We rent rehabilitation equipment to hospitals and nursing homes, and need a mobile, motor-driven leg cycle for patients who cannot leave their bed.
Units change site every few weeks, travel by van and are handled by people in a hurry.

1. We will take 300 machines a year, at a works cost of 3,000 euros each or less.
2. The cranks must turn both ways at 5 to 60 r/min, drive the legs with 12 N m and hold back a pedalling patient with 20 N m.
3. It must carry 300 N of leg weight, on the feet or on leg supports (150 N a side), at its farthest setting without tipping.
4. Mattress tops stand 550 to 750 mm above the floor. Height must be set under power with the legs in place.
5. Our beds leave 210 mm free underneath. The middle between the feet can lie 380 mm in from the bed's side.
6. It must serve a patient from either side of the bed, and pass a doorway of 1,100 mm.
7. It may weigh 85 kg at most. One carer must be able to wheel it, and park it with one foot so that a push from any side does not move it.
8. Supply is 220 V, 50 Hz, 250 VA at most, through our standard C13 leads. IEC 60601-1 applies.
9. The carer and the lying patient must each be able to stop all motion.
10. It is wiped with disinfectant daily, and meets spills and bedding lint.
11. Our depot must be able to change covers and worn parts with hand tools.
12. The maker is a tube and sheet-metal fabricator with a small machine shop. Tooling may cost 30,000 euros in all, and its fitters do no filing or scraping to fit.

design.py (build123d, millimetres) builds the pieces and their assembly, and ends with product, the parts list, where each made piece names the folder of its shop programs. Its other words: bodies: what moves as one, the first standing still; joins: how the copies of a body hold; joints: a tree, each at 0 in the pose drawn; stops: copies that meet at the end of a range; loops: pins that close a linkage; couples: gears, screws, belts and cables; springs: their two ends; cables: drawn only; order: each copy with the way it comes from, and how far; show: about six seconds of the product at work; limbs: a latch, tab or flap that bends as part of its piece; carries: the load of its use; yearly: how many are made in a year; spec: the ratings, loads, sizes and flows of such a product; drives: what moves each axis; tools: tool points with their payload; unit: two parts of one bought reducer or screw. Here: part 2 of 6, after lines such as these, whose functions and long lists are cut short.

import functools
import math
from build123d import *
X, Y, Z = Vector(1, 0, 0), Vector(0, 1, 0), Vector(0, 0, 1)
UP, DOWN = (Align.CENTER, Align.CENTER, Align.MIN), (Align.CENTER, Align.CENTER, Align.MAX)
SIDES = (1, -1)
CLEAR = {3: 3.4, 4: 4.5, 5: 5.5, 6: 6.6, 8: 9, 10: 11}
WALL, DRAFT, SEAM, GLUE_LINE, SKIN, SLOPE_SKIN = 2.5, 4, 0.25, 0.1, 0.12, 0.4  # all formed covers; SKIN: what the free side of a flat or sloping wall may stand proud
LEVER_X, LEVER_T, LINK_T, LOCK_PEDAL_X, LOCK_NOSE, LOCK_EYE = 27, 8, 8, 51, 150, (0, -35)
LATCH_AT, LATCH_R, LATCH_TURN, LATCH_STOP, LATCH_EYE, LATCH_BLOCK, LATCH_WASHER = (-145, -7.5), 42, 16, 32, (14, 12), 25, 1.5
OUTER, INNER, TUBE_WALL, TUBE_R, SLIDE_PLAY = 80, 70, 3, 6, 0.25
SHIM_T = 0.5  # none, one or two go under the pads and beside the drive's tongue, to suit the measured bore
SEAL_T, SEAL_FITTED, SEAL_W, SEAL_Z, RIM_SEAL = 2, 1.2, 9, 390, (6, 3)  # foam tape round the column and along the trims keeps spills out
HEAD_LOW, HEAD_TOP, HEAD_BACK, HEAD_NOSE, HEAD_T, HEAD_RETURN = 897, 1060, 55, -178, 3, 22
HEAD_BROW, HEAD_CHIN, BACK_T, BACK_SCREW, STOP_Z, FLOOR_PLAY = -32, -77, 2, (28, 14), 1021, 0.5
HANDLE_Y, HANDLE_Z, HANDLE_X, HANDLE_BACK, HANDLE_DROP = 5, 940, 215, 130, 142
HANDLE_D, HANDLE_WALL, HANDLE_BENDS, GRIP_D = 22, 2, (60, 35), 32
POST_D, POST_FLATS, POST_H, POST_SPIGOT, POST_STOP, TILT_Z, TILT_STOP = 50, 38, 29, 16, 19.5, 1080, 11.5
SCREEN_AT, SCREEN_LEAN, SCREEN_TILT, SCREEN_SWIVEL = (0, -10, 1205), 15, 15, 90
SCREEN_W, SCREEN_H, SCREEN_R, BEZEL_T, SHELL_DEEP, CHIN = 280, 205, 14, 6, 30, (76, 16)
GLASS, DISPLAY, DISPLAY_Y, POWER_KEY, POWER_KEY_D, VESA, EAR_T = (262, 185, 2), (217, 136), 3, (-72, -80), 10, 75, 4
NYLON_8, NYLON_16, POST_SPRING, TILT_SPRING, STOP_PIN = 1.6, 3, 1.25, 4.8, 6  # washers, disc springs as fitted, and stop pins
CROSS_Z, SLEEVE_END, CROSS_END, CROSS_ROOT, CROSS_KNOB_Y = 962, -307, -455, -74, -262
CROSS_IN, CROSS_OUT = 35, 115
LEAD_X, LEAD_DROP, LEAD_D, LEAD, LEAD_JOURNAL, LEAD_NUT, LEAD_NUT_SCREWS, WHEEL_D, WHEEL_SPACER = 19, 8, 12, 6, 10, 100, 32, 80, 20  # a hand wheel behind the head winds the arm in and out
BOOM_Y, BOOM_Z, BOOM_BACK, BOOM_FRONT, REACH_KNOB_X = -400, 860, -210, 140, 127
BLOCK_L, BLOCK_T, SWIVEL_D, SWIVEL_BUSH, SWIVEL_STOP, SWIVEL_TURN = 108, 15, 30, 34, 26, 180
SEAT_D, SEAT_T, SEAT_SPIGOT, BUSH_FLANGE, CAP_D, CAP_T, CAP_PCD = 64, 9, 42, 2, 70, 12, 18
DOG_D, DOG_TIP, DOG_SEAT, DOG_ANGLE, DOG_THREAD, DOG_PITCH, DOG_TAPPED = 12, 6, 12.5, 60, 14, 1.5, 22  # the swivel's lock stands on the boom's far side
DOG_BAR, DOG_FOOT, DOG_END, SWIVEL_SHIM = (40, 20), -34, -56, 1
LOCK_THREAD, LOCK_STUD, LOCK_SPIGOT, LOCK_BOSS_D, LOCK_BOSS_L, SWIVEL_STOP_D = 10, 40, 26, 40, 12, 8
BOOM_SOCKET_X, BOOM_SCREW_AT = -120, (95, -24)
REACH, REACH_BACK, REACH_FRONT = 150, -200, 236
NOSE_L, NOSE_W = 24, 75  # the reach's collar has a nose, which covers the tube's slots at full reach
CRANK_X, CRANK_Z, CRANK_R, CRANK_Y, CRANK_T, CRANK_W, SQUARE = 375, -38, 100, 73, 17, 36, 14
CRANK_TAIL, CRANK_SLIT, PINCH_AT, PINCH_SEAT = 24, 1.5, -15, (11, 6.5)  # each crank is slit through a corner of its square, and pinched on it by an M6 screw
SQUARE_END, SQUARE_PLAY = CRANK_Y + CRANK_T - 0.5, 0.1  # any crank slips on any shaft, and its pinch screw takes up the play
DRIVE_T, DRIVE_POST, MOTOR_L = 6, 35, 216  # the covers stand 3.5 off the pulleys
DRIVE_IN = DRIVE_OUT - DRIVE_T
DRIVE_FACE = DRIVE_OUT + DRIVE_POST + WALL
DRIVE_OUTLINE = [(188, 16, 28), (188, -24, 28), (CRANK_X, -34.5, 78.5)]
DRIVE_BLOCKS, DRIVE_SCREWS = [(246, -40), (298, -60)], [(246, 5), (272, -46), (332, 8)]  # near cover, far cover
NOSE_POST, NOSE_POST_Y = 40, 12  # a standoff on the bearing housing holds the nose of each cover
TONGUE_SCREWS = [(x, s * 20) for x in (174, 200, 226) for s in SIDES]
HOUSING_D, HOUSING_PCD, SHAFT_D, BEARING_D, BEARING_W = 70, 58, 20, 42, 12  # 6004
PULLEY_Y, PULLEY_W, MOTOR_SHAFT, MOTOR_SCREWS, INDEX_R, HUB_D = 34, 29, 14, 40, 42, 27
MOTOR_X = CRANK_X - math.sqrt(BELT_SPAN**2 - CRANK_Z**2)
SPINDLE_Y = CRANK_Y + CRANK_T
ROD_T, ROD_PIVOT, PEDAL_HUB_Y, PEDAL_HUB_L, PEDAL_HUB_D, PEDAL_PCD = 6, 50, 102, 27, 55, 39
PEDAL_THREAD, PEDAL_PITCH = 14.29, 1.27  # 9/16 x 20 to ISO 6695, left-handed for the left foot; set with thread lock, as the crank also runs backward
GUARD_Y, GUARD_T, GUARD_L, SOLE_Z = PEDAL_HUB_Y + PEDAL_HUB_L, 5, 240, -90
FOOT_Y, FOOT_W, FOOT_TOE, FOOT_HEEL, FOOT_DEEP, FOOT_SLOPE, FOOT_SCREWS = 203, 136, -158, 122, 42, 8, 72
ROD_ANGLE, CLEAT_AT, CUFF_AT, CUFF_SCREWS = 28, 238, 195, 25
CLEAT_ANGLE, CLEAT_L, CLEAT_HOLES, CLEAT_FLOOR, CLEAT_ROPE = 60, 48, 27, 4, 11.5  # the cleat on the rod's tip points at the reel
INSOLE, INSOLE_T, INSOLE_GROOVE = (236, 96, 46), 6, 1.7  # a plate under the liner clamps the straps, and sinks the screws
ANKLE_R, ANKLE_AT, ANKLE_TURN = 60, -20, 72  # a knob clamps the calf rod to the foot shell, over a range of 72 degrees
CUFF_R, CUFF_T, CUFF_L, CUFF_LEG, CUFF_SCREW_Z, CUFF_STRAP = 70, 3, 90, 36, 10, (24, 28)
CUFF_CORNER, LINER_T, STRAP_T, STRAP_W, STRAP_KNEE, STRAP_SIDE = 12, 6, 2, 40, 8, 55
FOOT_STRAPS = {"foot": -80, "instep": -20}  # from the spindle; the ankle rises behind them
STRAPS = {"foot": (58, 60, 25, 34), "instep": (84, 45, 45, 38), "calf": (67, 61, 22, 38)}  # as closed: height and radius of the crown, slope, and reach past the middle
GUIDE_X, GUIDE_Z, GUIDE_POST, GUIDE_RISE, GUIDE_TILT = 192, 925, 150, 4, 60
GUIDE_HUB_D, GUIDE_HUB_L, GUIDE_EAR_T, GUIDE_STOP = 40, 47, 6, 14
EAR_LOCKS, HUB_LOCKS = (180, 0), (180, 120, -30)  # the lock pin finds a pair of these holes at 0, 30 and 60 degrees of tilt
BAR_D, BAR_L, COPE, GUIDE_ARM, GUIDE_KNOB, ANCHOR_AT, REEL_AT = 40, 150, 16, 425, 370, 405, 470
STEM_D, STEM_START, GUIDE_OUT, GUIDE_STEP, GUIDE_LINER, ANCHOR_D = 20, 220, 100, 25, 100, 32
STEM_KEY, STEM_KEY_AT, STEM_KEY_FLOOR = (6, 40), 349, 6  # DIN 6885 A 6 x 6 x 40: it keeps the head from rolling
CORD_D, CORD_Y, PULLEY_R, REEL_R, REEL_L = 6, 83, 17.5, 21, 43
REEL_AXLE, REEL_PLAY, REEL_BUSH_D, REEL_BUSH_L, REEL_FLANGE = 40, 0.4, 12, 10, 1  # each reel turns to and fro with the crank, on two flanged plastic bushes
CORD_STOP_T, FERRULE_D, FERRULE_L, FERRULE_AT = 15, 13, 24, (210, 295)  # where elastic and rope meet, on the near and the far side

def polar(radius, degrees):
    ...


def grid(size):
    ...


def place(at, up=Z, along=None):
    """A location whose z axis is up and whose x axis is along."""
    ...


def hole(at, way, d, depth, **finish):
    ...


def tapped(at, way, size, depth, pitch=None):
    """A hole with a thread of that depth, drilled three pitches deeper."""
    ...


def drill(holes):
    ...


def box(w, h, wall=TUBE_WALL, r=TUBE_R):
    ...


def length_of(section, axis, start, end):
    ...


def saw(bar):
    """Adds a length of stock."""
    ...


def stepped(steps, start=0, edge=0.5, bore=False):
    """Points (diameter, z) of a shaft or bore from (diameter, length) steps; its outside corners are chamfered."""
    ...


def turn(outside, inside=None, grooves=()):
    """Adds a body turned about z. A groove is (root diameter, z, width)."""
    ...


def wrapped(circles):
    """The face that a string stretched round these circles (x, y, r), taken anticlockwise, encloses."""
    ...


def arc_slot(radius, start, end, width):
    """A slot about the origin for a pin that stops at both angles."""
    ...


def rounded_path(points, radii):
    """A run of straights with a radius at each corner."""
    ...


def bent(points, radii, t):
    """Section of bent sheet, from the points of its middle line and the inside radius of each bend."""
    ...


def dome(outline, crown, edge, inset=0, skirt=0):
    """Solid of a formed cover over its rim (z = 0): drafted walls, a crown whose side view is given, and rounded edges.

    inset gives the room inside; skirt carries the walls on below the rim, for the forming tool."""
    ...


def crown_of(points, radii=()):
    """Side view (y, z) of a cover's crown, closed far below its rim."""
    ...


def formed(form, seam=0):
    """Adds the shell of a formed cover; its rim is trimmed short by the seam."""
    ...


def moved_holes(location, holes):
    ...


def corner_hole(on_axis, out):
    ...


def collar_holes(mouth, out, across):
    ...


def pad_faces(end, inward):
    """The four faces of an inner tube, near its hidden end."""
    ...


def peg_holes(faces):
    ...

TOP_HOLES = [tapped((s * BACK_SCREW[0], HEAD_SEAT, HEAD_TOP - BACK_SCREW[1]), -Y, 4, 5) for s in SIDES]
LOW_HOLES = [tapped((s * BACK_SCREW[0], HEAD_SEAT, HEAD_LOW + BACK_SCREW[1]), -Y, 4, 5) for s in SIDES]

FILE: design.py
def make_head_back():
    with BuildPart() as back:
        with BuildSketch():
            with Locations((0, (HEAD_LOW + HEAD_TOP) / 2)):
                RectangleRounded(OUTER - 1, HEAD_TOP - HEAD_LOW - 12, 3)
            with Locations(*[(h["at"][0], h["at"][2]) for h in TOP_HOLES + LOW_HOLES]):
                Circle(CLEAR[4] / 2, mode=Mode.SUBTRACT)
            with Locations((LEAD_X, STOP_Z)):
                Circle(22.3 / 2, mode=Mode.SUBTRACT)  # IEC 60947-5-1 panel hole
            with Locations((-LEAD_X, CROSS_Z - LEAD_DROP)):
                Circle(9, mode=Mode.SUBTRACT)
        extrude(amount=BACK_T)
    return back.part


HANDLE_START = INNER / 2 - TUBE_WALL


def handle_run(side, start, bore, d):
    """A round section swept along the handle of that side."""
    path = rounded_path([(side * start, 0, 0), (side * HANDLE_X, 0, 0), (side * HANDLE_X, HANDLE_BACK, 0), (side * HANDLE_X, HANDLE_BACK, -HANDLE_DROP)], HANDLE_BENDS)
    with BuildPart() as run:
        with BuildSketch(Plane.YZ.offset(side * start)):
            Circle(d / 2)
            Circle(bore / 2, mode=Mode.SUBTRACT)
        sweep(path=path)
    return run.part


def make_right_handle():
    return handle_run(1, HANDLE_START, HANDLE_D - 2 * HANDLE_WALL, HANDLE_D)


def make_left_handle():
    with BuildPart() as handle:
        add(mirror(make_right_handle(), Plane.YZ, mode=Mode.PRIVATE))
    return handle.part


def make_grip(side):
    return handle_run(side, OUTER / 2 + HEAD_T + 4, HANDLE_D, GRIP_D)


# ---------------------------------------------------------------- screen

SCREEN = Pos(SCREEN_AT) * Rot(90 - SCREEN_LEAN, 0, 0)  # origin in the middle of the glass
SHELL_BACK, POST_Z = -BEZEL_T - SHELL_DEEP, HEAD_TOP + NYLON_16
POST_NUT, POST_END, POST_PITCH = -2 * NYLON_16 - HEAD_T - POST_SPRING, 20, 1.5  # the nut draws up the disc spring, and sets the friction
POST = dict(outside=stepped([(POST_SPIGOT, POST_END), (POST_D, POST_H)], -POST_END))
POST_BORE = hole((0, 0, POST_H), -Z, 10, POST_H + POST_END + 5)
POST_PIVOTS = [tapped((s * POST_FLATS / 2, 0, TILT_Z - POST_Z), -X * s, 6, 18) for s in SIDES]
POST_PINS = [hole((0, POST_STOP, 0), Z, STOP_PIN, 10)] + [hole((s * POST_FLATS / 2, TILT_STOP, TILT_Z - POST_Z), -X * s, STOP_PIN, 10) for s in SIDES]


def make_screen_post():
    with BuildPart() as post:
        turn(**POST)
        Box(POST_FLATS, 2 * POST_D, 4 * POST_H, mode=Mode.INTERSECT)
        drill([POST_BORE, *POST_PIVOTS, *POST_PINS])
    return post.part


def make_screen_ear():
    """A rib behind the screen plate that ends in the tilt hinge; x points up the screen, y out of it."""
    _, up, out = (SCREEN.inverse() * Pos(0, 0, TILT_Z)).position
    front = SHELL_BACK - 3 - out
    with BuildPart() as ear:
        with BuildSketch():
            Polygon((0, front), (0, -16), (60, -16), (-up + 20, front - 6), (-up + 20, front), align=None)
            Circle(16)
            with Locations(polar(TILT_STOP, SCREEN_LEAN - 90)):
                Circle(9)
            Circle(4.1, mode=Mode.SUBTRACT)
            add(arc_slot(TILT_STOP, SCREEN_LEAN - 90 - SCREEN_TILT, SCREEN_LEAN - 90 + SCREEN_TILT, STOP_PIN), mode=Mode.SUBTRACT)
        extrude(amount=EAR_T)
    return ear.part


def make_screen_plate():  # VESA 75
    with BuildPart() as plate:
        with BuildSketch():
            RectangleRounded(VESA + 20, VESA + 20, 10)
            with Locations(*grid((VESA, VESA))):
                Circle(CLEAR[4] / 2, mode=Mode.SUBTRACT)
        extrude(amount=3)
    return plate.part


SCREEN_CABLE = (0, -88)
SHELL_HOLES = [hole((x, y, SHELL_DEEP), -Z, CLEAR[4], 6) for x, y in grid((VESA, VESA))] + [hole((*SCREEN_CABLE, SHELL_DEEP), -Z, 20, 14)]
SHELL_VENTS = [hole((SCREEN_W / 2, y, 10), -X, 7, 8) for y in (-72, -61, -50, -28, -17, 5, 16, 27)]


@functools.cache
def screen_form(inset=0, skirt=0):
    with BuildSketch() as plan:
        RectangleRounded(SCREEN_W, SCREEN_H, SCREEN_R)
    return dome(plan.face(), crown_of([(-SCREEN_H, SHELL_DEEP), (SCREEN_H, SHELL_DEEP)]), 10, inset, skirt)


def make_screen_shell():
    with BuildPart() as shell:
        formed(screen_form, GLUE_LINE)
        drill(SHELL_HOLES + SHELL_VENTS)
    return shell.part


def bezel_outline():
    with BuildSketch() as plan:
        RectangleRounded(SCREEN_W, SCREEN_H, SCREEN_R)
        with Locations((0, -SCREEN_H / 2)):
            RectangleRounded(CHIN[0], 2 * CHIN[1], 8)
        fillet([v for v in plan.vertices() if abs(abs(v.X) - CHIN[0] / 2) < 0.01 and abs(v.Y + SCREEN_H / 2) < 0.01], 6)
    return plan.sketch


BEZEL_REBATE, BEZEL_WINDOW, BEZEL_EDGE = (GLASS[0] + 1, GLASS[1] + 1, 5), (GLASS[0] - 14, GLASS[1] - 14, 5), 3


def make_screen_bezel():
    with BuildPart() as bezel:
        extrude(bezel_outline(), BEZEL_T, dir=-Z)
        fillet(bezel.edges().group_by(Axis.Z)[-1], BEZEL_EDGE)
        with BuildSketch():
            RectangleRounded(*BEZEL_REBATE)
        extrude(amount=-GLASS[2], mode=Mode.SUBTRACT)
        with BuildSketch():
            RectangleRounded(*BEZEL_WINDOW)
        extrude(amount=-BEZEL_T, mode=Mode.SUBTRACT)
    return bezel.part


# ---------------------------------------------------------------- cross arm, swivel and boom

CROSS_ARM = length_of(box(INNER, INNER), "Y", CROSS_END, CROSS_ROOT)
CROSS_PADS = pad_faces((0, CROSS_ROOT, 0), -Y)
CROSS_SLOT = (CROSS_KNOB_Y - CROSS_IN + 0.5, CROSS_KNOB_Y + CROSS_OUT - 0.5, 7)  # its ends' centres, and width
CROSS_WINDOW = 44


def make_cross_arm():
    with BuildPart() as arm:
        saw(CROSS_ARM)
        with BuildSketch(Plane.XY.offset(-INNER / 2)):
            with Locations((0, (CROSS_SLOT[0] + CROSS_SLOT[1]) / 2)):
                SlotCenterToCenter(CROSS_SLOT[1] - CROSS_SLOT[0], CROSS_SLOT[2], rotation=90)
            with Locations((0, BOOM_Y)):
                Circle(CROSS_WINDOW / 2)  # room for the swivel pin's weld
        extrude(amount=TUBE_WALL, mode=Mode.SUBTRACT)
        drill(peg_holes(CROSS_PADS))
    return arm.part


NUT_PLATE_HOLES = [tapped((0, s * LEAD_NUT_SCREWS / 2, 0), Z, 5, 8) for s in SIDES]


def nut_plate_blank():
    """Welded into one corner of the cross arm's bore; the origin is on the lead screw."""
    bore = INNER / 2 - TUBE_WALL
    with BuildPart() as plate:
        with BuildSketch():
            with Locations((bore - LEAD_X, LEAD_DROP - bore)):
                RectangleRounded(44, 60, 4, align=(Align.MAX, Align.MIN))
            Circle(10.5, mode=Mode.SUBTRACT)
        extrude(amount=6)
    return plate.part


def make_nut_plate():
    with BuildPart() as plate:
        add(nut_plate_blank())
        drill(NUT_PLATE_HOLES)
    return plate.part


BLOCK_Z, BLOCK_GROOVE, BLOCK_BORE = CROSS_Z - INNER / 2 - BLOCK_T, 5, SWIVEL_D + 0.1


DOG_R, DOG_ANGLES = (OUTER + DOG_BAR[1]) / 2, (90, 0, -90)  # the lock's radius, and its notches in the block
DOG_RUN = 0.5 / math.tan(math.radians(DOG_ANGLE / 2))  # length of the cone for each 1 of its diameter
NOTCH_START, NOTCH_DEEP = DOG_R - 4, DOG_SEAT * DOG_RUN


def block_outline():
    side, end = INNER / 2 - 6, BLOCK_L / 2 - 6
    return wrapped([(side, end, 6), (-side, end, 6), (-side, -end, 6), (side, -end, 6), (end, -14, 6), (end, 14, 6)])


def block_groove():
    return arc_slot(SWIVEL_STOP, 90 - SWIVEL_TURN, 90, SWIVEL_STOP_D)


def make_swivel_block():
    """Three V notches run out through its rim, so the lock's cone finds them wherever welding has left it."""
    with BuildPart() as block:
        extrude(block_outline(), BLOCK_T, dir=Z)
        extrude(block_groove(), BLOCK_GROOVE, dir=Z, mode=Mode.SUBTRACT)
        Cylinder(BLOCK_BORE / 2, BLOCK_T, align=UP, mode=Mode.SUBTRACT)
        for angle in DOG_ANGLES:
            with BuildSketch(Plane(polar(NOTCH_START, angle), x_dir=polar(1, angle + 90), z_dir=polar(1, angle))):
                Polygon((-DOG_SEAT / 2, 0), (DOG_SEAT / 2, 0), (0, NOTCH_DEEP), align=None)
            extrude(amount=DOG_SEAT, mode=Mode.SUBTRACT)
            with Locations(Rot(0, 0, angle) * Pos(NOTCH_START, 0)):
                Cone(DOG_SEAT / 2, 0, NOTCH_DEEP, align=UP, mode=Mode.SUBTRACT)
    return block.part


PIN_END = -OUTER / 2 - SEAT_T - BUSH_FLANGE - SWIVEL_SHIM  # the boom rests on a shim chosen to suit, and has 1 of room above
SWIVEL_PIN = dict(outside=stepped([(SWIVEL_D - 0.04, BLOCK_Z + BLOCK_T - BOOM_Z - PIN_END), (36, 6)], PIN_END, 1))
CAP_SCREWS = [tapped((*polar(CAP_PCD / 2, a), PIN_END), Z, 6, 15) for a in (0, 120, 240)]


def make_swivel_pin():
    with BuildPart() as pin:
        turn(**SWIVEL_PIN)
        drill(CAP_SCREWS)
    return pin.part


SWIVEL_CAP = dict(outside=[(CAP_D - 6, -CAP_T), (CAP_D, 3 - CAP_T), (CAP_D, -0.5), (CAP_D - 1, 0)])
CAP_HOLES = [hole((*h["at"][:2], -CAP_T), Z, CLEAR[6], CAP_T + 4, countersink=13.6) for h in CAP_SCREWS]


def make_swivel_cap():
    with BuildPart() as cap:
        turn(**SWIVEL_CAP)
        drill(CAP_HOLES)
    return cap.part


SWIVEL_SEAT = dict(outside=stepped([(SEAT_SPIGOT - 0.2, TUBE_WALL), (SEAT_D, SEAT_T)], -TUBE_WALL), inside=stepped([(SWIVEL_BUSH, TUBE_WALL + SEAT_T)], -TUBE_WALL, bore=True))
SEAT_PIN = hole((0, SWIVEL_STOP, SEAT_T), -Z, SWIVEL_STOP_D - 0.2, SEAT_T + 4, ream=SWIVEL_STOP_D - 0.02)


def make_swivel_seat():
    with BuildPart() as seat:
        turn(**SWIVEL_SEAT)
        drill([SEAT_PIN])
    return seat.part


LOCK_BOSS = dict(outside=stepped([(LOCK_SPIGOT - 0.2, TUBE_WALL), (LOCK_BOSS_D, LOCK_BOSS_L - TUBE_WALL)]))
LOCK_BOSS_HOLE = tapped((0, 0, LOCK_BOSS_L), -Z, LOCK_THREAD, LOCK_BOSS_L + 3)


def make_lock_boss():
    with BuildPart() as boss:
        turn(**LOCK_BOSS)
        drill([LOCK_BOSS_HOLE])
    return boss.part


DOG_TOP, DOG_APEX, DOG_SHANK = BLOCK_Z - BOOM_Z - 1, BLOCK_Z - BOOM_Z + NOTCH_DEEP, DOG_FOOT + DOG_TAPPED - 4  # from the boom's axis
DOG_GUIDE = length_of(dict(type="rect", w=DOG_BAR[0], h=DOG_BAR[1]), "Z", DOG_FOOT, DOG_TOP)
DOG_GUIDE_HOLES = [hole((0, 0, DOG_FOOT), Z, DOG_D - 0.2, DOG_TOP - DOG_FOOT + 6, ream=DOG_D), tapped((0, 0, DOG_FOOT), Z, DOG_THREAD, DOG_TAPPED, DOG_PITCH)]
LOCK_SCREW = dict(outside=[(DOG_THREAD - 1, DOG_END), (DOG_THREAD, DOG_END + 0.5), (DOG_THREAD, DOG_SHANK - 1), (DOG_D - 0.05, DOG_SHANK)] + [(d, DOG_APEX - d * DOG_RUN - 0.02) for d in (DOG_D - 0.05, DOG_TIP)])
LOCK_SCREW_HOLE = tapped((0, 0, DOG_END), Z, 8, 14)


def make_swivel_guide():
    """Welded along the boom's far wall, from corner to corner; it bears the swivel screw right up to the block"""
    with BuildPart() as guide:
        saw(DOG_GUIDE)
        drill(DOG_GUIDE_HOLES)
    return guide.part


def make_swivel_screw():
    """Its cone wedges into one of the block's notches, and leaves no play: 20 N for each N m of yaw."""
    with BuildPart() as screw:
        turn(**LOCK_SCREW)
        drill([LOCK_SCREW_HOLE])
    return screw.part


REACH_CORNER = (Z - Y).normalized()
BOOM = length_of(box(OUTER, OUTER), "X", BOOM_BACK, BOOM_FRONT)
BOOM_COLLAR = collar_holes((BOOM_FRONT, 0, 0), X, Z)
BOOM_SCREW = tapped((*BOOM_SCREW_AT, OUTER / 2), -Z, 6, 5)  # a nylon screw closes the hole through which the reach tube is waxed
BOOM_HOLES = [*BOOM_COLLAR, BOOM_SCREW, corner_hole((REACH_KNOB_X, 0, 0), REACH_CORNER), hole((0, -OUTER / 2, 0), Y, LOCK_SPIGOT, 12), hole((BOOM_SOCKET_X, 0, -OUTER / 2), Z, 20.25, 11)]


def make_boom():
    with BuildPart() as boom:
        saw(BOOM)
        Cylinder(SEAT_SPIGOT / 2, OUTER, mode=Mode.SUBTRACT)
        drill(BOOM_HOLES)
    return boom.part


REACH_TUBE = length_of(box(INNER, INNER), "X", REACH_BACK, REACH_FRONT)
REACH_PADS = pad_faces((REACH_BACK, 0, 0), X)
TONGUE_HOLES = [hole((x, s * INNER / 2, z), -Y * s, CLEAR[6], 6) for s in SIDES for x, z in TONGUE_SCREWS]
REACH_SLOTS = [(Z, -REACH + 0.45, -0.45, SWIVEL_D + 0.8), (-Y, -REACH - 1, 1, LOCK_THREAD + 3), (-Z, REACH_BACK - 20, 1, SWIVEL_D + 0.8)]  # face, ends' centres, width


def make_reach_tube():
    with BuildPart() as tube:
        saw(REACH_TUBE)
        for face, start, end, width in REACH_SLOTS:
            with BuildSketch(Plane(face * INNER / 2 + X * (start + end) / 2, x_dir=X, z_dir=face)):
                SlotCenterToCenter(end - start, width)
            extrude(amount=-TUBE_WALL, mode=Mode.SUBTRACT)
        drill(peg_holes(REACH_PADS) + TONGUE_HOLES)
    return tube.part


# ---------------------------------------------------------------- drive head

HOUSING_BOLTS = [polar(HOUSING_PCD / 2, a) for a in (45, 135, 225, 315)]
INDEX_AT = (CRANK_X, CRANK_Z - INDEX_R)


def drive_plate_holes(near):
    """Holes of a drive plate, drilled from its outer face."""
    z, way = (DRIVE_T, -Z) if near else (0, Z)
    holes = [tapped((*p, z), way, 6, DRIVE_T + 2) for p in TONGUE_SCREWS] + [tapped((*p, z), way, 4, DRIVE_T + 2) for p in DRIVE_SCREWS if not near]
    holes += [hole((CRANK_X + x, CRANK_Z + y, z), way, CLEAR[5], DRIVE_T + 3, countersink=11.4) for x, y in HOUSING_BOLTS]
    return holes + [tapped((*INDEX_AT, z), way, 8, DRIVE_T + 2, 1)] * near


def drive_plate_blank(near):
    with BuildPart() as plate:
        with BuildSketch():
            add(wrapped([(250, 19, 10), (250, -42, 13), (CRANK_X, CRANK_Z - 3, 51), (330, 19, 10)]))
            with Locations((165, 0)):
                RectangleRounded(97, 57, 4, align=(Align.MIN, Align.CENTER))
            with Locations((CRANK_X, CRANK_Z)):
                Circle(18.5, mode=Mode.SUBTRACT)  # laps the bearing's outer ring only
            with Locations(*DRIVE_BLOCKS):
                Circle(2.5 if near else 4.5, mode=Mode.SUBTRACT)  # the near cover's screws go in through the far plate
            if near:  # the gearbox slides in these slots to tension the belt
                with Locations((MOTOR_X, 0)):
                    SlotCenterToCenter(3, 26, mode=Mode.SUBTRACT)
                    with Locations(*grid((MOTOR_SCREWS, MOTOR_SCREWS))):
                        SlotCenterToCenter(3, CLEAR[5], mode=Mode.SUBTRACT)
        extrude(amount=DRIVE_T)
    return plate.part


def make_drive_plate(near):
    with BuildPart() as plate:
        add(drive_plate_blank(near))
        drill(drive_plate_holes(near))
    return plate.part


def make_tongue_shim():
    with BuildPart() as shim:
        with BuildSketch():
            with Locations((REACH_FRONT, 0)):
                RectangleRounded(70, 54, 4, align=(Align.MAX, Align.CENTER))
            with Locations(*TONGUE_SCREWS):
                Circle(3.5, mode=Mode.SUBTRACT)
        extrude(amount=SHIM_T)
    return shim.part


SHOULDER = DRIVE_IN - BEARING_W
HOUSING = dict(outside=stepped([(HOUSING_D, 2 * DRIVE_IN)], -DRIVE_IN),
               inside=stepped([(BEARING_D, BEARING_W + 0.6), (37, 2 * SHOULDER - 0.7), (BEARING_D, BEARING_W + 0.1)], -DRIVE_IN, bore=True))  # the far bearing floats
HOUSING_HOLES = [tapped((x, y, s * DRIVE_IN), -Z * s, 5, 12) for s in SIDES for x, y in HOUSING_BOLTS]
NOSE_WAYS = [Vector(math.cos(math.radians(DRAFT)), 0, s * math.sin(math.radians(DRAFT))) for s in SIDES]  # square to the covers' drafted walls
NOSE_WALL = DRIVE_OUTLINE[2][2] - NOSE_POST_Y * math.tan(math.radians(DRAFT))
NOSE_SPOTS = [Vector(NOSE_WALL, DRIVE_OUTLINE[2][1] - CRANK_Z, s * NOSE_POST_Y) for s in SIDES]  # on their outsides
NOSE_HOLES = [tapped(at - out * (WALL + SKIN + NOSE_POST), -out, 4, 8) for at, out in zip(NOSE_SPOTS, NOSE_WAYS)]


def make_bearing_housing():
    with BuildPart() as housing:
        turn(**HOUSING)
        drill(HOUSING_HOLES + NOSE_HOLES)
    return housing.part


SHAFT = dict(outside=stepped([(SHAFT_D, SQUARE_END - SHOULDER), (25, 2 * SHOULDER), (SHAFT_D, SQUARE_END - SHOULDER)], -SQUARE_END))
SHAFT_HOLES = [tapped((0, 0, s * SQUARE_END), -Z * s, 8, 18) for s in SIDES]
KEY, KEY_Z, KEY_SEAT = (6, 25), PULLEY_Y + PULLEY_W / 2, 3.5  # DIN 6885 A 6 x 6 x 25
SQUARE_START, SHAFT_SQUARE = CRANK_Y - 1, SQUARE - SQUARE_PLAY


def make_crank_shaft():
    with BuildPart() as shaft:
        turn(**SHAFT)
        for s in SIDES:
            with BuildSketch(Plane.XY.offset(s * SQUARE_START)):
                Circle(SHAFT_D)
                Rectangle(SHAFT_SQUARE, SHAFT_SQUARE, rotation=45, mode=Mode.SUBTRACT)
            extrude(amount=s * 20, mode=Mode.SUBTRACT)
        with BuildSketch(Plane((SHAFT_D / 2, 0, KEY_Z), x_dir=Z, z_dir=X)):
            SlotOverall(KEY[1], KEY[0])
        extrude(amount=-KEY_SEAT, mode=Mode.SUBTRACT)
        drill(SHAFT_HOLES)
    return shaft.part


SHAFT_SLEEVE = dict(outside=stepped([(HUB_D, CRANK_Y - DRIVE_IN)]), inside=stepped([(SHAFT_D + 0.1, CRANK_Y - DRIVE_IN)], bore=True))


def make_shaft_sleeve():
    with BuildPart() as sleeve:
        turn(**SHAFT_SLEEVE)
    return sleeve.part


CRANK_EDGE = 1
CRANK_THREAD = tapped((CRANK_R, 0, CRANK_T), -Z, PEDAL_THREAD, CRANK_T + 3, PEDAL_PITCH)
PINCH_HOLES = [hole((PINCH_AT, CRANK_W / 2, CRANK_T / 2), -Y, CLEAR[6], (CRANK_W - CRANK_SLIT) / 2), tapped((PINCH_AT, -CRANK_W / 2, CRANK_T / 2), Y, 6, CRANK_W / 2 + 1.5)]


def crank_outline():
    return wrapped([(CRANK_R, 0, 14), (0, CRANK_W / 2 - 10, 10), (4 - CRANK_TAIL, CRANK_W / 2 - 4, 4), (4 - CRANK_TAIL, 4 - CRANK_W / 2, 4), (0, 10 - CRANK_W / 2, 10)])


def make_crank():
    with BuildPart() as crank:
        extrude(crank_outline(), CRANK_T, dir=Z)
        chamfer(crank.edges().group_by(Axis.Z)[-1] + crank.edges().group_by(Axis.Z)[0], CRANK_EDGE)
        Box(SQUARE, SQUARE, CRANK_T, rotation=(0, 0, 45), align=UP, mode=Mode.SUBTRACT)
        Box(CRANK_TAIL, CRANK_SLIT, CRANK_T, align=(Align.MAX, Align.CENTER, Align.MIN), mode=Mode.SUBTRACT)
        drill([CRANK_THREAD, *PINCH_HOLES, dict(PINCH_HOLES[0], d=PINCH_SEAT[0], depth=PINCH_SEAT[1])])
    return crank.part


DRIVE_NOTCHES = [((150, 205), (-NOSE_W / 2 - 1.5, NOSE_W / 2 + 1.5), NOSE_W / 2 + 1.5), ((150, GUIDE_X + 24), (20, 60), GUIDE_HUB_L / 2 + GUIDE_EAR_T + 2)]  # x, y, depth: for the collar's nose and the guide's ears
DRIVE_HOLES = [hole((x, -y, DRIVE_FACE), -Z, CLEAR[4], 6) for x, y in DRIVE_SCREWS]
DRIVE_EYE = HUB_D + 3
DRIVE_NOSE_HOLE = hole(NOSE_SPOTS[0] + NOSE_WAYS[0] + (CRANK_X, CRANK_Z), -NOSE_WAYS[0], CLEAR[4], 7)


@functools.cache
def drive_form(inset=0, skirt=0):
    return dome(wrapped(DRIVE_OUTLINE), crown_of([(-200, DRIVE_FACE), (200, DRIVE_FACE)]), 20, inset, skirt)


@functools.cache
def make_near_drive_cover():
    with BuildPart() as cover:
        formed(drive_form, SEAM)
        for (x0, x1), (y0, y1), depth in DRIVE_NOTCHES:
            with Locations((x0, y0)):
                Box(x1 - x0, y1 - y0, depth, align=Align.MIN, mode=Mode.SUBTRACT)
        drill([hole((CRANK_X, CRANK_Z, DRIVE_FACE), -Z, DRIVE_EYE, 6), DRIVE_NOSE_HOLE])
    return cover.part


def make_far_drive_cover():
    with BuildPart() as cover:
        add(mirror(make_near_drive_cover(), Plane.XZ, mode=Mode.PRIVATE))
        drill(DRIVE_HOLES)
    return cover.part


# ---------------------------------------------------------------- pedals

JOURNAL, SPINDLE_FLATS = PEDAL_HUB_Y - SPINDLE_Y, 19


def spindle_shape(left):
    """Its grooves are the thread's relief, the seat of a DIN 471 ring, and the ring that marks a left-hand thread."""
    return dict(outside=stepped([(PEDAL_THREAD, 16), (22, 4), (15.95, JOURNAL - 4), (12, PEDAL_HUB_L - 0.5)], -16),
                grooves=[(12.4, -2.65, 2.65), (11.5, JOURNAL + 24, 1.1)] + [(21, 1.5, 1.1)] * left)


def make_pedal_spindle(left):
    with BuildPart() as spindle:
        turn(**spindle_shape(left))
        Box(SPINDLE_FLATS, 40, 200, mode=Mode.INTERSECT)
    return spindle.part


PEDAL_HUB = dict(outside=stepped([(PEDAL_HUB_D, PEDAL_HUB_L - ROD_T - 0.3), (ROD_PIVOT - 0.1, ROD_T + 0.3)]),
                 inside=stepped([(27.98, 8), (24, 8), (27.98, PEDAL_HUB_L - 16)], bore=True))  # two 6001, pressed in
PEDAL_HUB_HOLES = [tapped((*polar(PEDAL_PCD / 2, a), PEDAL_HUB_L), -Z, 5, 11) for a in (45, 135, 225, 315)]


def make_pedal_hub():
    with BuildPart() as hub:
        turn(**PEDAL_HUB)
        drill(PEDAL_HUB_HOLES)
    return hub.part


SOLE_SCREWS = [(x, s * FOOT_SCREWS / 2) for x in FOOT_STRAPS.values() for s in SIDES]
GUARD_SOLE = [tapped((s * x, FOOT_Y + y, SOLE_Z), -Z, 5, GUARD_T + 2) for s in SIDES for x, y in SOLE_SCREWS]  # one guard serves either foot
ANKLE_BOLT = polar(ANKLE_R, ANKLE_AT)
GUARD_ANKLE = [tapped((s * ANKLE_BOLT[0], GUARD_Y + GUARD_T, ANKLE_BOLT[1]), -Y, 8, GUARD_T + 3) for s in SIDES]
GUARD_HUB = [hole((h["at"][0], GUARD_Y + GUARD_T, h["at"][1]), -Y, CLEAR[5], 0) for h in PEDAL_HUB_HOLES]
GUARD_END = FOOT_Y + 48
GUARD_LINE = [(GUARD_Y + GUARD_T / 2, 60), (GUARD_Y + GUARD_T / 2, SOLE_Z - GUARD_T / 2), (GUARD_END, SOLE_Z - GUARD_T / 2)], [8]


def ankle_guard_blank():
    """Carries the foot shell, and keeps the ankle from the crank."""
    with BuildPart() as guard:
        extrude(Plane.YZ * bent(*GUARD_LINE, GUARD_T), GUARD_L / 2, both=True)
        with BuildSketch(Plane.XZ):
            add(wrapped([(GUARD_L / 2 - 15, SOLE_Z + 25, 15), (0, -10, 60), (15 - GUARD_L / 2, SOLE_Z + 25, 15)]))
            with Locations((0, SOLE_Z + 25)):
                Rectangle(GUARD_L, 60, align=(Align.CENTER, Align.MAX))
            with Locations(*[(h["at"][0], h["at"][2]) for h in GUARD_HUB]):
                Circle(CLEAR[5] / 2, mode=Mode.SUBTRACT)
        extrude(amount=-GUARD_END, mode=Mode.INTERSECT)
        with BuildSketch() as plan:
            half = [(GUARD_L / 2, GUARD_Y - 20), (GUARD_L / 2, GUARD_Y + 30), (94, GUARD_END)]
            Polygon(*half, *[(-a, b) for a, b in half[::-1]], align=None)
            fillet(plan.vertices(), 10)
        extrude(amount=200, both=True, mode=Mode.INTERSECT)
    return guard.part


def make_ankle_guard():
    with BuildPart() as guard:
        add(ankle_guard_blank())
        drill(GUARD_SOLE + GUARD_ANKLE)
    return guard.part


FOOT = Pos(0, 0, FOOT_DEEP) * Rot(0, -FOOT_SLOPE, 0) * Rot(0, 180, 90)  # the shell's rim, from its sole under the spindle
FOOT_HOLES = moved_holes(FOOT.inverse(), [hole((x, y, 0), Z, CLEAR[5], 6) for x, y in SOLE_SCREWS])


@functools.cache
def foot_form(inset=0, skirt=0):
    side = sorted(tuple((FOOT.inverse() * Pos(x, 0, 0)).position)[1:] for x in (FOOT_TOE - 30, FOOT_HEEL + 30))
    with BuildSketch() as plan:
        add(wrapped([(FOOT_W / 2 - 45, FOOT_TOE + 45, 45), (0, FOOT_HEEL - FOOT_W / 2, FOOT_W / 2), (45 - FOOT_W / 2, FOOT_TOE + 45, 45)]))
    return dome(plan.face(), crown_of(side), 12, inset, skirt)


def make_foot_shell():
    with BuildPart() as shell:
        formed(foot_form)
        drill(FOOT_HOLES)
    return shell.part


INSOLE_HOLES = [hole((x, y, INSOLE_T), -Z, CLEAR[5], INSOLE_T + 3, countersink=11.4) for x, y in SOLE_SCREWS]


def insole_outline():
    with BuildSketch() as plan:
        with Locations(((FOOT_TOE + FOOT_HEEL) / 2, 0)):
            RectangleRounded(*INSOLE)
    return plan.sketch


def make_insole():
    with BuildPart() as insole:
        extrude(insole_outline(), INSOLE_T, dir=Z)
        with Locations(*[(x, 0) for x in FOOT_STRAPS.values()]):
            Box(STRAP_W + 2, FOOT_W, INSOLE_GROOVE, align=UP, mode=Mode.SUBTRACT)
        drill(INSOLE_HOLES)
    return insole.part


def make_foot_liner():
    """Its hook-and-loop tape is drawn as one with the foam."""
    with BuildPart() as liner:
        extrude(insole_outline(), LINER_T, dir=Z)
    return liner.part


def arch(radius, t, leg):
    """Section of an upturned U with that outside radius; its legs reach down from the arc's centre."""
    with BuildSketch() as section:
        Circle(radius)
        Circle(radius - t, mode=Mode.SUBTRACT)
        Rectangle(2 * radius, radius, align=(Align.CENTER, Align.MAX), mode=Mode.SUBTRACT)
        with Locations(*[(s * (radius - t / 2), 0) for s in SIDES]):
            Rectangle(t, leg, align=(Align.CENTER, Align.MAX))
    return section.sketch


def strap_line(kind, outer):
    """Middle line of one half of a hook-and-loop strap, from its fixed end over the limb. The outer half, of loop tape, is pulled snug and pressed on the inner."""
    top, crown, slope, reach = STRAPS[kind]
    lift, lean, side = STRAP_T * outer, math.radians(slope), CUFF_R + STRAP_T / 2 if kind == "calf" else STRAP_SIDE
    apex = top - crown + (crown + lift + STRAP_T / 2) / math.cos(lean)
    root = [(side, CUFF_STRAP[1] - 9)] if kind == "calf" else [(FOOT_SCREWS / 2 - 10, STRAP_T / 2), (side, STRAP_T / 2)]
    return root + [(y, apex - abs(y) * math.tan(lean)) for y in (side, 0, -reach - 8 * outer)], [3] * (len(root) - 1) + [STRAP_KNEE, crown + lift]


@functools.cache
def make_strap(kind, outer):
    with BuildPart() as strap:
        extrude(Plane.YZ * bent(*strap_line(kind, outer), STRAP_T), STRAP_W / 2, both=True)
        drill(STRAP_HOLES[::2] if kind == "calf" else [hole((0, FOOT_SCREWS / 2, 0), Z, CLEAR[5], 3)])
    return strap.part


ROD_HOLES = [(CUFF_AT + CUFF_SCREWS * (0.5 - k), 0) for k in range(4)]  # three settings of the cuff
CLEAT_SCREWS = [tapped(Vector(CLEAT_AT, 0, ROD_T) + polar(s * CLEAT_HOLES / 2, CLEAT_ANGLE), -Z, 4, ROD_T + 2) for s in SIDES]

ANKLE_SLOT = (ANKLE_AT - ROD_ANGLE - ANKLE_TURN, ANKLE_AT - ROD_ANGLE)


def calf_rod_blank():
    """It sits on the pedal's hub and is clamped to the ankle guard, so foot and calf turn as one boot on the pedal's two ball bearings."""
    start, end = ANKLE_SLOT
    with BuildPart() as rod:
        with BuildSketch():
            add(wrapped([(0, 0, 16), (CLEAT_AT, 0, 11)]))
            add(wrapped([(0, 0, ROD_PIVOT / 2 + 10), (*polar(ANKLE_R, start), 12), (*polar(ANKLE_R, end), 12)]))
            add(arc_slot(ANKLE_R, start, end, 24))
            add(arc_slot(ANKLE_R, start, end, 8), mode=Mode.SUBTRACT)
            Circle(ROD_PIVOT / 2 + 0.1, mode=Mode.SUBTRACT)
            with Locations((CLEAT_AT, 0)):
                SlotOverall(CLEAT_L, 20, rotation=CLEAT_ANGLE)
            with Locations(*ROD_HOLES):
                Circle(CLEAR[6] / 2, mode=Mode.SUBTRACT)
        extrude(amount=ROD_T)
    return rod.part


def make_calf_rod():
    with BuildPart() as rod:
        add(calf_rod_blank())
        drill(CLEAT_SCREWS)
    return rod.part


CUFF_SPACER = FOOT_Y - CUFF_R - GUARD_Y
CUFF_STRAPS = [tapped((a * CUFF_STRAP[0] / 2, b * CUFF_R, CUFF_STRAP[1]), -Y * b, 4, CUFF_T + 2) for a in SIDES for b in SIDES]  # the straps' screws end flush, under the foam
STRAP_HOLES = [hole(Vector(h["at"]) - Vector(h["along"]) * STRAP_T, h["along"], CLEAR[4], STRAP_T + 2) for h in CUFF_STRAPS]
CUFF_HOLES = [hole((a * CUFF_SCREWS / 2, b * CUFF_R, CUFF_SCREW_Z), -Y * b, 6, 7) for a in SIDES for b in SIDES]  # flush studs are pressed into the pair that faces the rod


def calf_shell_blank():
    with BuildPart() as shell:
        extrude(Plane.YZ * Rot(0, 0, 180) * arch(CUFF_R, CUFF_T, CUFF_LEG), CUFF_L / 2, both=True)
        fillet(shell.edges().filter_by(Axis.Y).group_by(Axis.Z)[-1], CUFF_CORNER)
    return shell.part


def make_calf_shell():
    with BuildPart() as shell:
        add(calf_shell_blank())
        drill(CUFF_STRAPS + CUFF_HOLES)
    return shell.part


def make_calf_liner():
    """It reaches the shell's edges, over studs and screws. Its hook-and-loop tape is drawn as one with the foam."""
    with BuildPart() as liner:
        extrude(Plane.YZ * Rot(0, 0, 180) * arch(CUFF_R - CUFF_T, LINER_T, CUFF_LEG), CUFF_L / 2, both=True)
        fillet(liner.edges().filter_by(Axis.Y).group_by(Axis.Z)[-1], CUFF_CORNER)
    return liner.part


# ---------------------------------------------------------------- leg guide

def pivot_holes(top, depth, locks):
    return [hole((0, 0, top), -Z, 10.1, depth)] + [hole((*polar(GUIDE_STOP, a), top), -Z, 8.1, depth) for a in locks]


GUIDE_EAR_HOLES = pivot_holes(GUIDE_EAR_T, GUIDE_EAR_T + 4, EAR_LOCKS)


def guide_ear_blank():
    with BuildPart() as ear:
        with BuildSketch():
            Circle(22)
            Rectangle(44, GUIDE_Z - BOOM_Z - INNER / 2, align=(Align.CENTER, Align.MAX))
            add(arc_slot(GUIDE_STOP, -120, -120 + GUIDE_TILT, STOP_PIN), mode=Mode.SUBTRACT)
        extrude(amount=GUIDE_EAR_T)
    return ear.part


def make_guide_ear():
    with BuildPart() as ear:
        add(guide_ear_blank())
        drill(GUIDE_EAR_HOLES)
    return ear.part


GUIDE_HUB = dict(outside=stepped([(GUIDE_HUB_D, GUIDE_HUB_L)], -GUIDE_HUB_L / 2))
GUIDE_HUB_PIN = hole((*polar(GUIDE_STOP, -120), GUIDE_HUB_L / 2), -Z, STOP_PIN, GUIDE_HUB_L + 4)
GUIDE_HUB_HOLES = [GUIDE_HUB_PIN, *pivot_holes(GUIDE_HUB_L / 2, GUIDE_HUB_L + 4, HUB_LOCKS)]


def make_guide_hub():
    with BuildPart() as hub:
        turn(**GUIDE_HUB)
        drill(GUIDE_HUB_HOLES)
    return hub.part


def cope(x, d=BAR_D):
    """Hollows a tube's end for the bar that crosses it at x."""
    with Locations((x, 0, 0)):
        Cylinder(d / 2, 100, mode=Mode.SUBTRACT)


GUIDE_TUBE = dict(type="tube", d=35, wall=5)
GUIDE_POST_TUBE = length_of(GUIDE_TUBE, "X", COPE - 2, GUIDE_POST - COPE - 0.5)
GUIDE_ARM_TUBE = length_of(GUIDE_TUBE, "X", COPE, GUIDE_ARM)
GUIDE_STEM_BAR = length_of(dict(type="round", d=STEM_D), "X", STEM_START, REEL_AT - COPE - 2)
GUIDE_BOSS_SEAT = hole((GUIDE_KNOB, GUIDE_TUBE["d"] / 2, 0), -Y, 14, 12)
STEM_GROOVE = (GUIDE_KNOB - GUIDE_OUT + 0.4, GUIDE_KNOB - 0.4, 6.8, 3)  # ends' centres, width, depth
STEM_SEAT = 3  # the knob's tip enters one of five holes down to here, so the cords can't draw the stem in
STEM_HOLES = [hole((GUIDE_KNOB - x, STEM_D / 2, 0), -Y, 6.5, STEM_D / 2 - STEM_SEAT) for x in range(0, GUIDE_OUT + 1, GUIDE_STEP)]
STEM_KEYWAY = (STEM_START - 10, STEM_KEY_AT + STEM_KEY[1] / 2, STEM_KEY[0] + 0.08)  # ends' centres and width; it runs out at the rear, and has less play than the knob's tip
LINER = length_of(dict(type="tube", d=24.7, wall=2.35), "Z", 0, GUIDE_LINER)  # laminate tube is rolled and ground to order
LINER_HOLES = [hole((0, 0, GUIDE_LINER), -Z, STEM_D + 0.25, GUIDE_LINER + 8, countersink=22), hole((0, 12.5, GUIDE_KNOB - GUIDE_ARM + GUIDE_LINER), -Y, 7, 7)]
LINER_WINDOW, LINER_WINDOW_Z = (STEM_KEY[1] + 0.1, STEM_KEY[0] + 0.05), STEM_KEY_AT - GUIDE_ARM + GUIDE_LINER


def make_guide_liner():
    """Glued into the arm's mouth after welding and coating; the stem slides in it"""
    with BuildPart() as liner:
        saw(LINER)
        drill(LINER_HOLES)
        with BuildSketch(Plane((0, 0, LINER_WINDOW_Z), x_dir=Z, z_dir=X)):
            SlotOverall(*LINER_WINDOW)
        extrude(amount=STEM_D, mode=Mode.SUBTRACT)
    return liner.part


def make_guide_post():
    with BuildPart() as post:
        saw(GUIDE_POST_TUBE)
        cope(0)
        cope(GUIDE_POST)
    return post.part


def make_guide_arm():
    with BuildPart() as arm:
        saw(GUIDE_ARM_TUBE)
        cope(0)
        drill([GUIDE_BOSS_SEAT])
    return arm.part


def stem_keyway():
    start, end, width = STEM_KEYWAY
    with BuildSketch() as keyway:
        with Locations(((start + end) / 2, 0)):
            SlotCenterToCenter(end - start, width)
    return keyway.sketch


def make_guide_stem():
    start, end, width, depth = STEM_GROOVE
    with BuildPart() as stem:
        saw(GUIDE_STEM_BAR)
        cope(REEL_AT)
        extrude(Pos(0, 0, -STEM_KEY_FLOOR) * stem_keyway(), STEM_D, dir=-Z, mode=Mode.SUBTRACT)
        with BuildSketch(Plane(((start + end) / 2, STEM_D / 2, 0), x_dir=X, z_dir=Y)):
            SlotCenterToCenter(end - start, width)
        extrude(amount=-depth, mode=Mode.SUBTRACT)
        drill(STEM_HOLES)
    return stem.part


GUIDE_BOSS = dict(outside=stepped([(13.9, 9)], edge=0.3))
GUIDE_BOSS_HOLE = tapped((0, 0, 9), -Z, 6, 11)


def make_guide_boss():
    with BuildPart() as boss:
        turn(**GUIDE_BOSS)
        drill([GUIDE_BOSS_HOLE])
    return boss.part


PULLEY_BAR = dict(outside=stepped([(BAR_D, BAR_L)], -BAR_L / 2, 1))
BAR_HOLES = [tapped((0, 0, s * BAR_L / 2), -Z * s, 8, 16) for s in SIDES]


def make_pulley_bar():
    with BuildPart() as bar:
        turn(**PULLEY_BAR)
        drill(BAR_HOLES)
    return bar.part


ANCHOR_BAR = length_of(dict(type="round", d=ANCHOR_D), "X", 9, CORD_Y - CORD_STOP_T / 2)


def make_anchor_bar():
    """One is welded to each side of the arm."""
    with BuildPart() as bar:
        saw(ANCHOR_BAR)
        cope(0, GUIDE_TUBE["d"])
    return bar.part


def lower_run(x):
    """How far the cord runs under the arm's axis, on its way from pulley to reel."""
    return PULLEY_R + 0.2 + (REEL_R - PULLEY_R) * x / REEL_AT


CORD_STOP_HOLES = [hole((-ANCHOR_D / 2, y, CORD_STOP_T / 2), X, d, ANCHOR_D + 5, countersink=10) for y, d in ((0, CORD_D + 1), (-lower_run(ANCHOR_AT), CORD_D + 2.5))]


def cord_stop_blank():
    with BuildPart() as stop:
        extrude(wrapped([(0, 0, ANCHOR_D / 2), (0, -lower_run(ANCHOR_AT), ANCHOR_D / 2)]), CORD_STOP_T, dir=Z)
    return stop.part


def make_cord_stop():
    """Welded to the anchor bar's end. Its upper hole anchors the elastic; the rope runs through the lower, which stops the ferrule."""
    with BuildPart() as stop:
        add(cord_stop_blank())
        drill(CORD_STOP_HOLES)
    return stop.part


CORD_Z, AXLE_BORE = CORD_Y - BAR_L / 2, 10.2
CORD_PULLEY = dict(outside=stepped([(BAR_D, 15.4)], 0.3), inside=stepped([(AXLE_BORE, 15.4)], 0.3, bore=True), grooves=[(2 * PULLEY_R - CORD_D, CORD_Z - 3.5, 7)])
REEL_START, REEL_HUB = REEL_PLAY / 2 + REEL_FLANGE, REEL_AXLE - REEL_PLAY - 2 * REEL_FLANGE
REEL_BORE, REEL_SEAT = REEL_BUSH_D - 1, (REEL_BUSH_D, REEL_BUSH_L)
CORD_REEL = dict(outside=stepped([(50, REEL_L)], REEL_START, 1.5),
                 inside=stepped([REEL_SEAT, (REEL_BORE, REEL_HUB - 2 * REEL_BUSH_L), REEL_SEAT, (24, REEL_L - REEL_HUB)], REEL_START, bore=True), grooves=[(2 * REEL_R - CORD_D, CORD_Z - 3.5, 14)])


def make_cord_pulley():
    with BuildPart() as pulley:
        turn(**CORD_PULLEY)
    return pulley.part


def make_cord_reel():
    with BuildPart() as reel:
        turn(**CORD_REEL)
    return reel.part


# ---------------------------------------------------------------- bought parts

HEX_KEY = {"button": {4: 2.5, 5: 3, 6: 4, 8: 5}, "cap": {4: 3, 5: 4, 6: 5, 8: 6, 10: 8}, "countersunk": {3: 2, 4: 2.5, 5: 3, 6: 4}}


def socket(flats, top, depth):
    with BuildSketch(Plane.XY.offset(top)) as key:
        RegularPolygon(flats / 2, 6, major_radius=False)
    extrude(key.sketch, -depth, mode=Mode.SUBTRACT)


@functools.cache
def make_screw(kind, d, length):
    tip = [(0.8 * d, -length), (d, 0.1 * d - length)]
    with BuildPart() as screw:
        if kind == "button":  # ISO 7380
            across = {4: 7.6, 5: 9.5, 6: 10.5, 8: 14}[d]
            turn(tip + [(d, 0), (across, 0), (across, 0.08 * d), (0.9 * across, 0.22 * d), (0.72 * across, 0.4 * d), (0.8 * d, 0.55 * d)])
            socket(HEX_KEY[kind][d], 0.55 * d, 0.35 * d)
        elif kind == "cap":  # ISO 4762
            across = {4: 7, 5: 8.5, 6: 10, 8: 13, 10: 16}[d]
            turn(tip + [(d, 0), (across, 0), (across, 0.9 * d), (across - 0.2 * d, d)])
            socket(HEX_KEY[kind][d], d, 0.55 * d)
        elif kind == "countersunk":  # ISO 10642
            turn(tip + [(d, -0.62 * d), (2.24 * d, 0)])
            socket(HEX_KEY[kind][d], 0, 0.4 * d)
        else:  # ISO 7045
            turn(tip + [(d, 0), (1.87 * d, 0), (1.87 * d, 0.36 * d), (1.07 * d, 0.8 * d)])
            with Locations((0, 0, 0.8 * d)):
                Box(d, 0.2 * d, d, mode=Mode.SUBTRACT)
                Box(0.2 * d, d, d, mode=Mode.SUBTRACT)
    return screw.part


SHOULDER_SCREWS = {8: (6, 11, 13, 5.5, 4), 10: (8, 13, 16, 7, 5)}  # ISO 7379: thread, its length, head, its height, key


@functools.cache
def make_shoulder_screw(d, length):
    """The origin is the shoulder's seat."""
    size, thread, head, high, key = SHOULDER_SCREWS[d]
    with BuildPart() as screw:
        turn([(size - 1, -thread), (size, 0.5 - thread), (size, 0), (d - 0.03, 0), (d - 0.03, length), (head, length), (head, length + high - 0.6), (head - 1.2, length + high)])
        socket(key, length + high, 0.6 * high)
    return screw.part


@functools.cache
def make_ring(bore, outside, high):
    """Washers, spacers, circlips and the rings of bearings."""
    with BuildPart() as ring:
        Cylinder(outside / 2, high, align=UP)
        Cylinder(bore / 2, high, align=UP, mode=Mode.SUBTRACT)
    return ring.part


def make_circlip(groove, outside):
    with BuildPart() as clip:
        add(make_ring(groove, outside, 1))
        Box(outside, 2, 2, align=(Align.MIN, Align.CENTER, Align.MIN), mode=Mode.SUBTRACT)
    return clip.part


@functools.cache
def make_hexagon(flats, high, bore, collar=0):
    """Nuts; collar is the nylon insert's."""
    with BuildPart() as nut:
        with BuildSketch():
            RegularPolygon(flats / 2, 6, major_radius=False)
        extrude(amount=high)
        Cylinder(0.46 * flats, high + collar, align=UP)
        Cylinder(bore / 2, high + collar, align=UP, mode=Mode.SUBTRACT)
    return nut.part


@functools.cache
def make_standoff(d, length):
    with BuildPart() as post:
        with BuildSketch():
            RegularPolygon({3: 5.5, 4: 7}[d] / 2, 6, major_radius=False)
        extrude(amount=length)
        Cylinder(d / 2, 6, align=DOWN)
        with Locations((0, 0, length)):
            Cylinder(d / 2, min(10, length - 1.5), align=DOWN, mode=Mode.SUBTRACT)
    return post.part


@functools.cache
def make_dowel(d, length):
    with BuildPart() as pin:
        turn(stepped([(d, length)], edge=0.1 * d))
    return pin.part


def make_flanged_bush(bore, outside, length, flange, t):
    """The origin is under the flange. It is sold 0.1 oversize and drawn as pressed in"""
    with BuildPart() as bush:
        turn([(outside - 0.8, t - length), (outside, t - length + 0.8), (outside, 0), (flange, 0), (flange, t)], [(bore + 0.04, t - length), (bore + 0.04, t)])
    return bush.part


@functools.cache
def make_knob(d, thread, stud):
    """Lobed knob with a steel stud, whose tip is the origin; without one, with a tapped bush."""
    high, hub = 0.62 * d, max(0.35 * d, thread + 8)
    with BuildPart() as knob:
        with BuildSketch(Plane.XY.offset(stud + high / 2)) as star:
            Circle(d / 2)
            with PolarLocations(0.6 * d, 7):
                Circle(0.15 * d, mode=Mode.SUBTRACT)
            fillet(star.vertices(), 0.1 * d)
        extrude(amount=high / 2)
        chamfer(knob.faces().sort_by(Axis.Z)[-1].edges(), 0.05 * d)
        turn([(0.75 * thread, 0), (thread, 0.125 * thread), (thread, stud)] * bool(stud) + [(hub, stud), (hub, stud + high / 2)])
        if not stud:
            Cylinder(thread / 2, 2 * thread, align=UP, mode=Mode.SUBTRACT)
    return knob.part


def make_cleat():
    """The rope enters by the fairlead at +x, and its pull wedges it in the V. The V's teeth are left out"""
    with BuildPart() as cleat:
        with BuildSketch():
            RectangleRounded(CLEAT_L, 16, 5)
        extrude(amount=18)
        chamfer(cleat.edges().group_by(Axis.Z)[-1], 1.5)
        with BuildSketch(Plane.YZ.offset(CLEAT_L / 2 - 5)):
            Polygon((-1.5, CLEAT_FLOOR), (1.5, CLEAT_FLOOR), (4.5, 18), (-4.5, 18), align=None)
        extrude(amount=-CLEAT_L, mode=Mode.SUBTRACT)
        drill([hole((CLEAT_L / 2, 0, CLEAT_ROPE), -X, CORD_D + 1.5, 8, countersink=10)])
        for s in SIDES:
            drill([hole((s * CLEAT_HOLES / 2, 0, CLEAT_FLOOR), Z, 9.2, 14), hole((s * CLEAT_HOLES / 2, 0, CLEAT_FLOOR), -Z, CLEAR[4], CLEAT_FLOOR, countersink=8.96)])
    return cleat.part


def make_ferrule():
    with BuildPart() as ferrule:
        turn(stepped([(FERRULE_D, FERRULE_L)], -FERRULE_L / 2, 1), [(CORD_D, -FERRULE_L / 2), (CORD_D, FERRULE_L / 2)])
    return ferrule.part


def make_stud(d, length, flange=0):
    """Clinched flush in sheet, or welded on by its flange."""
    with BuildPart() as stud:
        turn([(flange, 0), (flange, 1), (d, 1)] * bool(flange) + [(d, 0)] * (not flange) + [(d, length - 0.1 * d), (0.8 * d, length)])
    return stud.part


def make_collar_screw():
    """With its captive washer. The flat tip fills the collar's tab, and stops 0.6 short of the inner tube."""
    with BuildPart() as screw:
        turn([(6, -4.4), (6, 0), (11, 0), (11, 1.6), (10, 1.6), (10, 3.4), (7, 4.9)])
        socket(4, 4.9, 2.4)
    return screw.part


SPRING_EYES = Vector(LATCH_AT) + LATCH_EYE, Vector(LOCK_EYE)


def make_lock_spring():
    """From eye to eye along z; its coils are drawn as a tube"""
    length = (SPRING_EYES[1] - SPRING_EYES[0]).length
    with BuildPart() as spring:
        turn([(16, 14.5), (16, length - 14.5)], [(12, 14.5), (12, length - 14.5)])
        with Locations(*[place((0, 0, z), Y) for z in (7.5, length - 7.5)]):
            Torus(7, 1)
        with Locations((0, 0, 14.5), (0, 0, length - 14.5)):
            Box(2.4, 14, 1.6)
    return spring.part


LEAD_FRONT = INNER / 2 + 1.1  # from the mast's axis to the screw's collar; the spacer lies as far behind it
WHEEL_HUB, WHEEL_PIN = LEAD_FRONT + WHEEL_SPACER, 7


def make_lead_screw():
    """Its thread is drawn plain"""
    with BuildPart() as screw:
        turn(stepped([(LEAD_JOURNAL - 0.02, WHEEL_HUB + 20 + LEAD_FRONT), (18, 6), (LEAD_D, LEAD_NUT + CROSS_OUT + 23 - LEAD_FRONT - 6)], -WHEEL_HUB - 20))
        drill([hole((LEAD_D, 0, -WHEEL_HUB - WHEEL_PIN), -X, 4, 2 * LEAD_D)])
    return screw.part


def make_lead_nut():
    """The origin is under its flange."""
    with BuildPart() as nut:
        with BuildSketch():
            RectangleRounded(22, 44, 6)
            with Locations(*[h["at"] for h in NUT_PLATE_HOLES]):
                Circle(CLEAR[5] / 2, mode=Mode.SUBTRACT)
        extrude(amount=-6)
        Cylinder(10, 18, align=UP)
        Cylinder(LEAD_D / 2 + 0.05, 40, mode=Mode.SUBTRACT)
    return nut.part


def make_hand_wheel():
    """Its handle lies folded in the dish."""
    with BuildPart() as wheel:
        turn([(24, 0), (24, 13), (WHEEL_D - 6, 15), (WHEEL_D, 18), (WHEEL_D, 27), (WHEEL_D - 6, 30), (WHEEL_D - 16, 30), (WHEEL_D - 22, 20)], [(LEAD_JOURNAL, 0), (LEAD_JOURNAL, 20)])
        with Locations(place((-20, 0, 27), X)):
            Cylinder(6, 54, align=UP)
        drill([hole((12, 0, WHEEL_PIN), -X, 4, 24)])
    return wheel.part


def make_column_seal():
    with BuildPart() as seal:
        with BuildSketch(Plane.XY.offset(SEAL_Z)):
            RectangleRounded(OUTER + 2 * SEAL_T, OUTER + 2 * SEAL_T, TUBE_R + SEAL_T)
            RectangleRounded(OUTER, OUTER, TUBE_R, mode=Mode.SUBTRACT)
        extrude(amount=SEAL_W)
    return seal.part
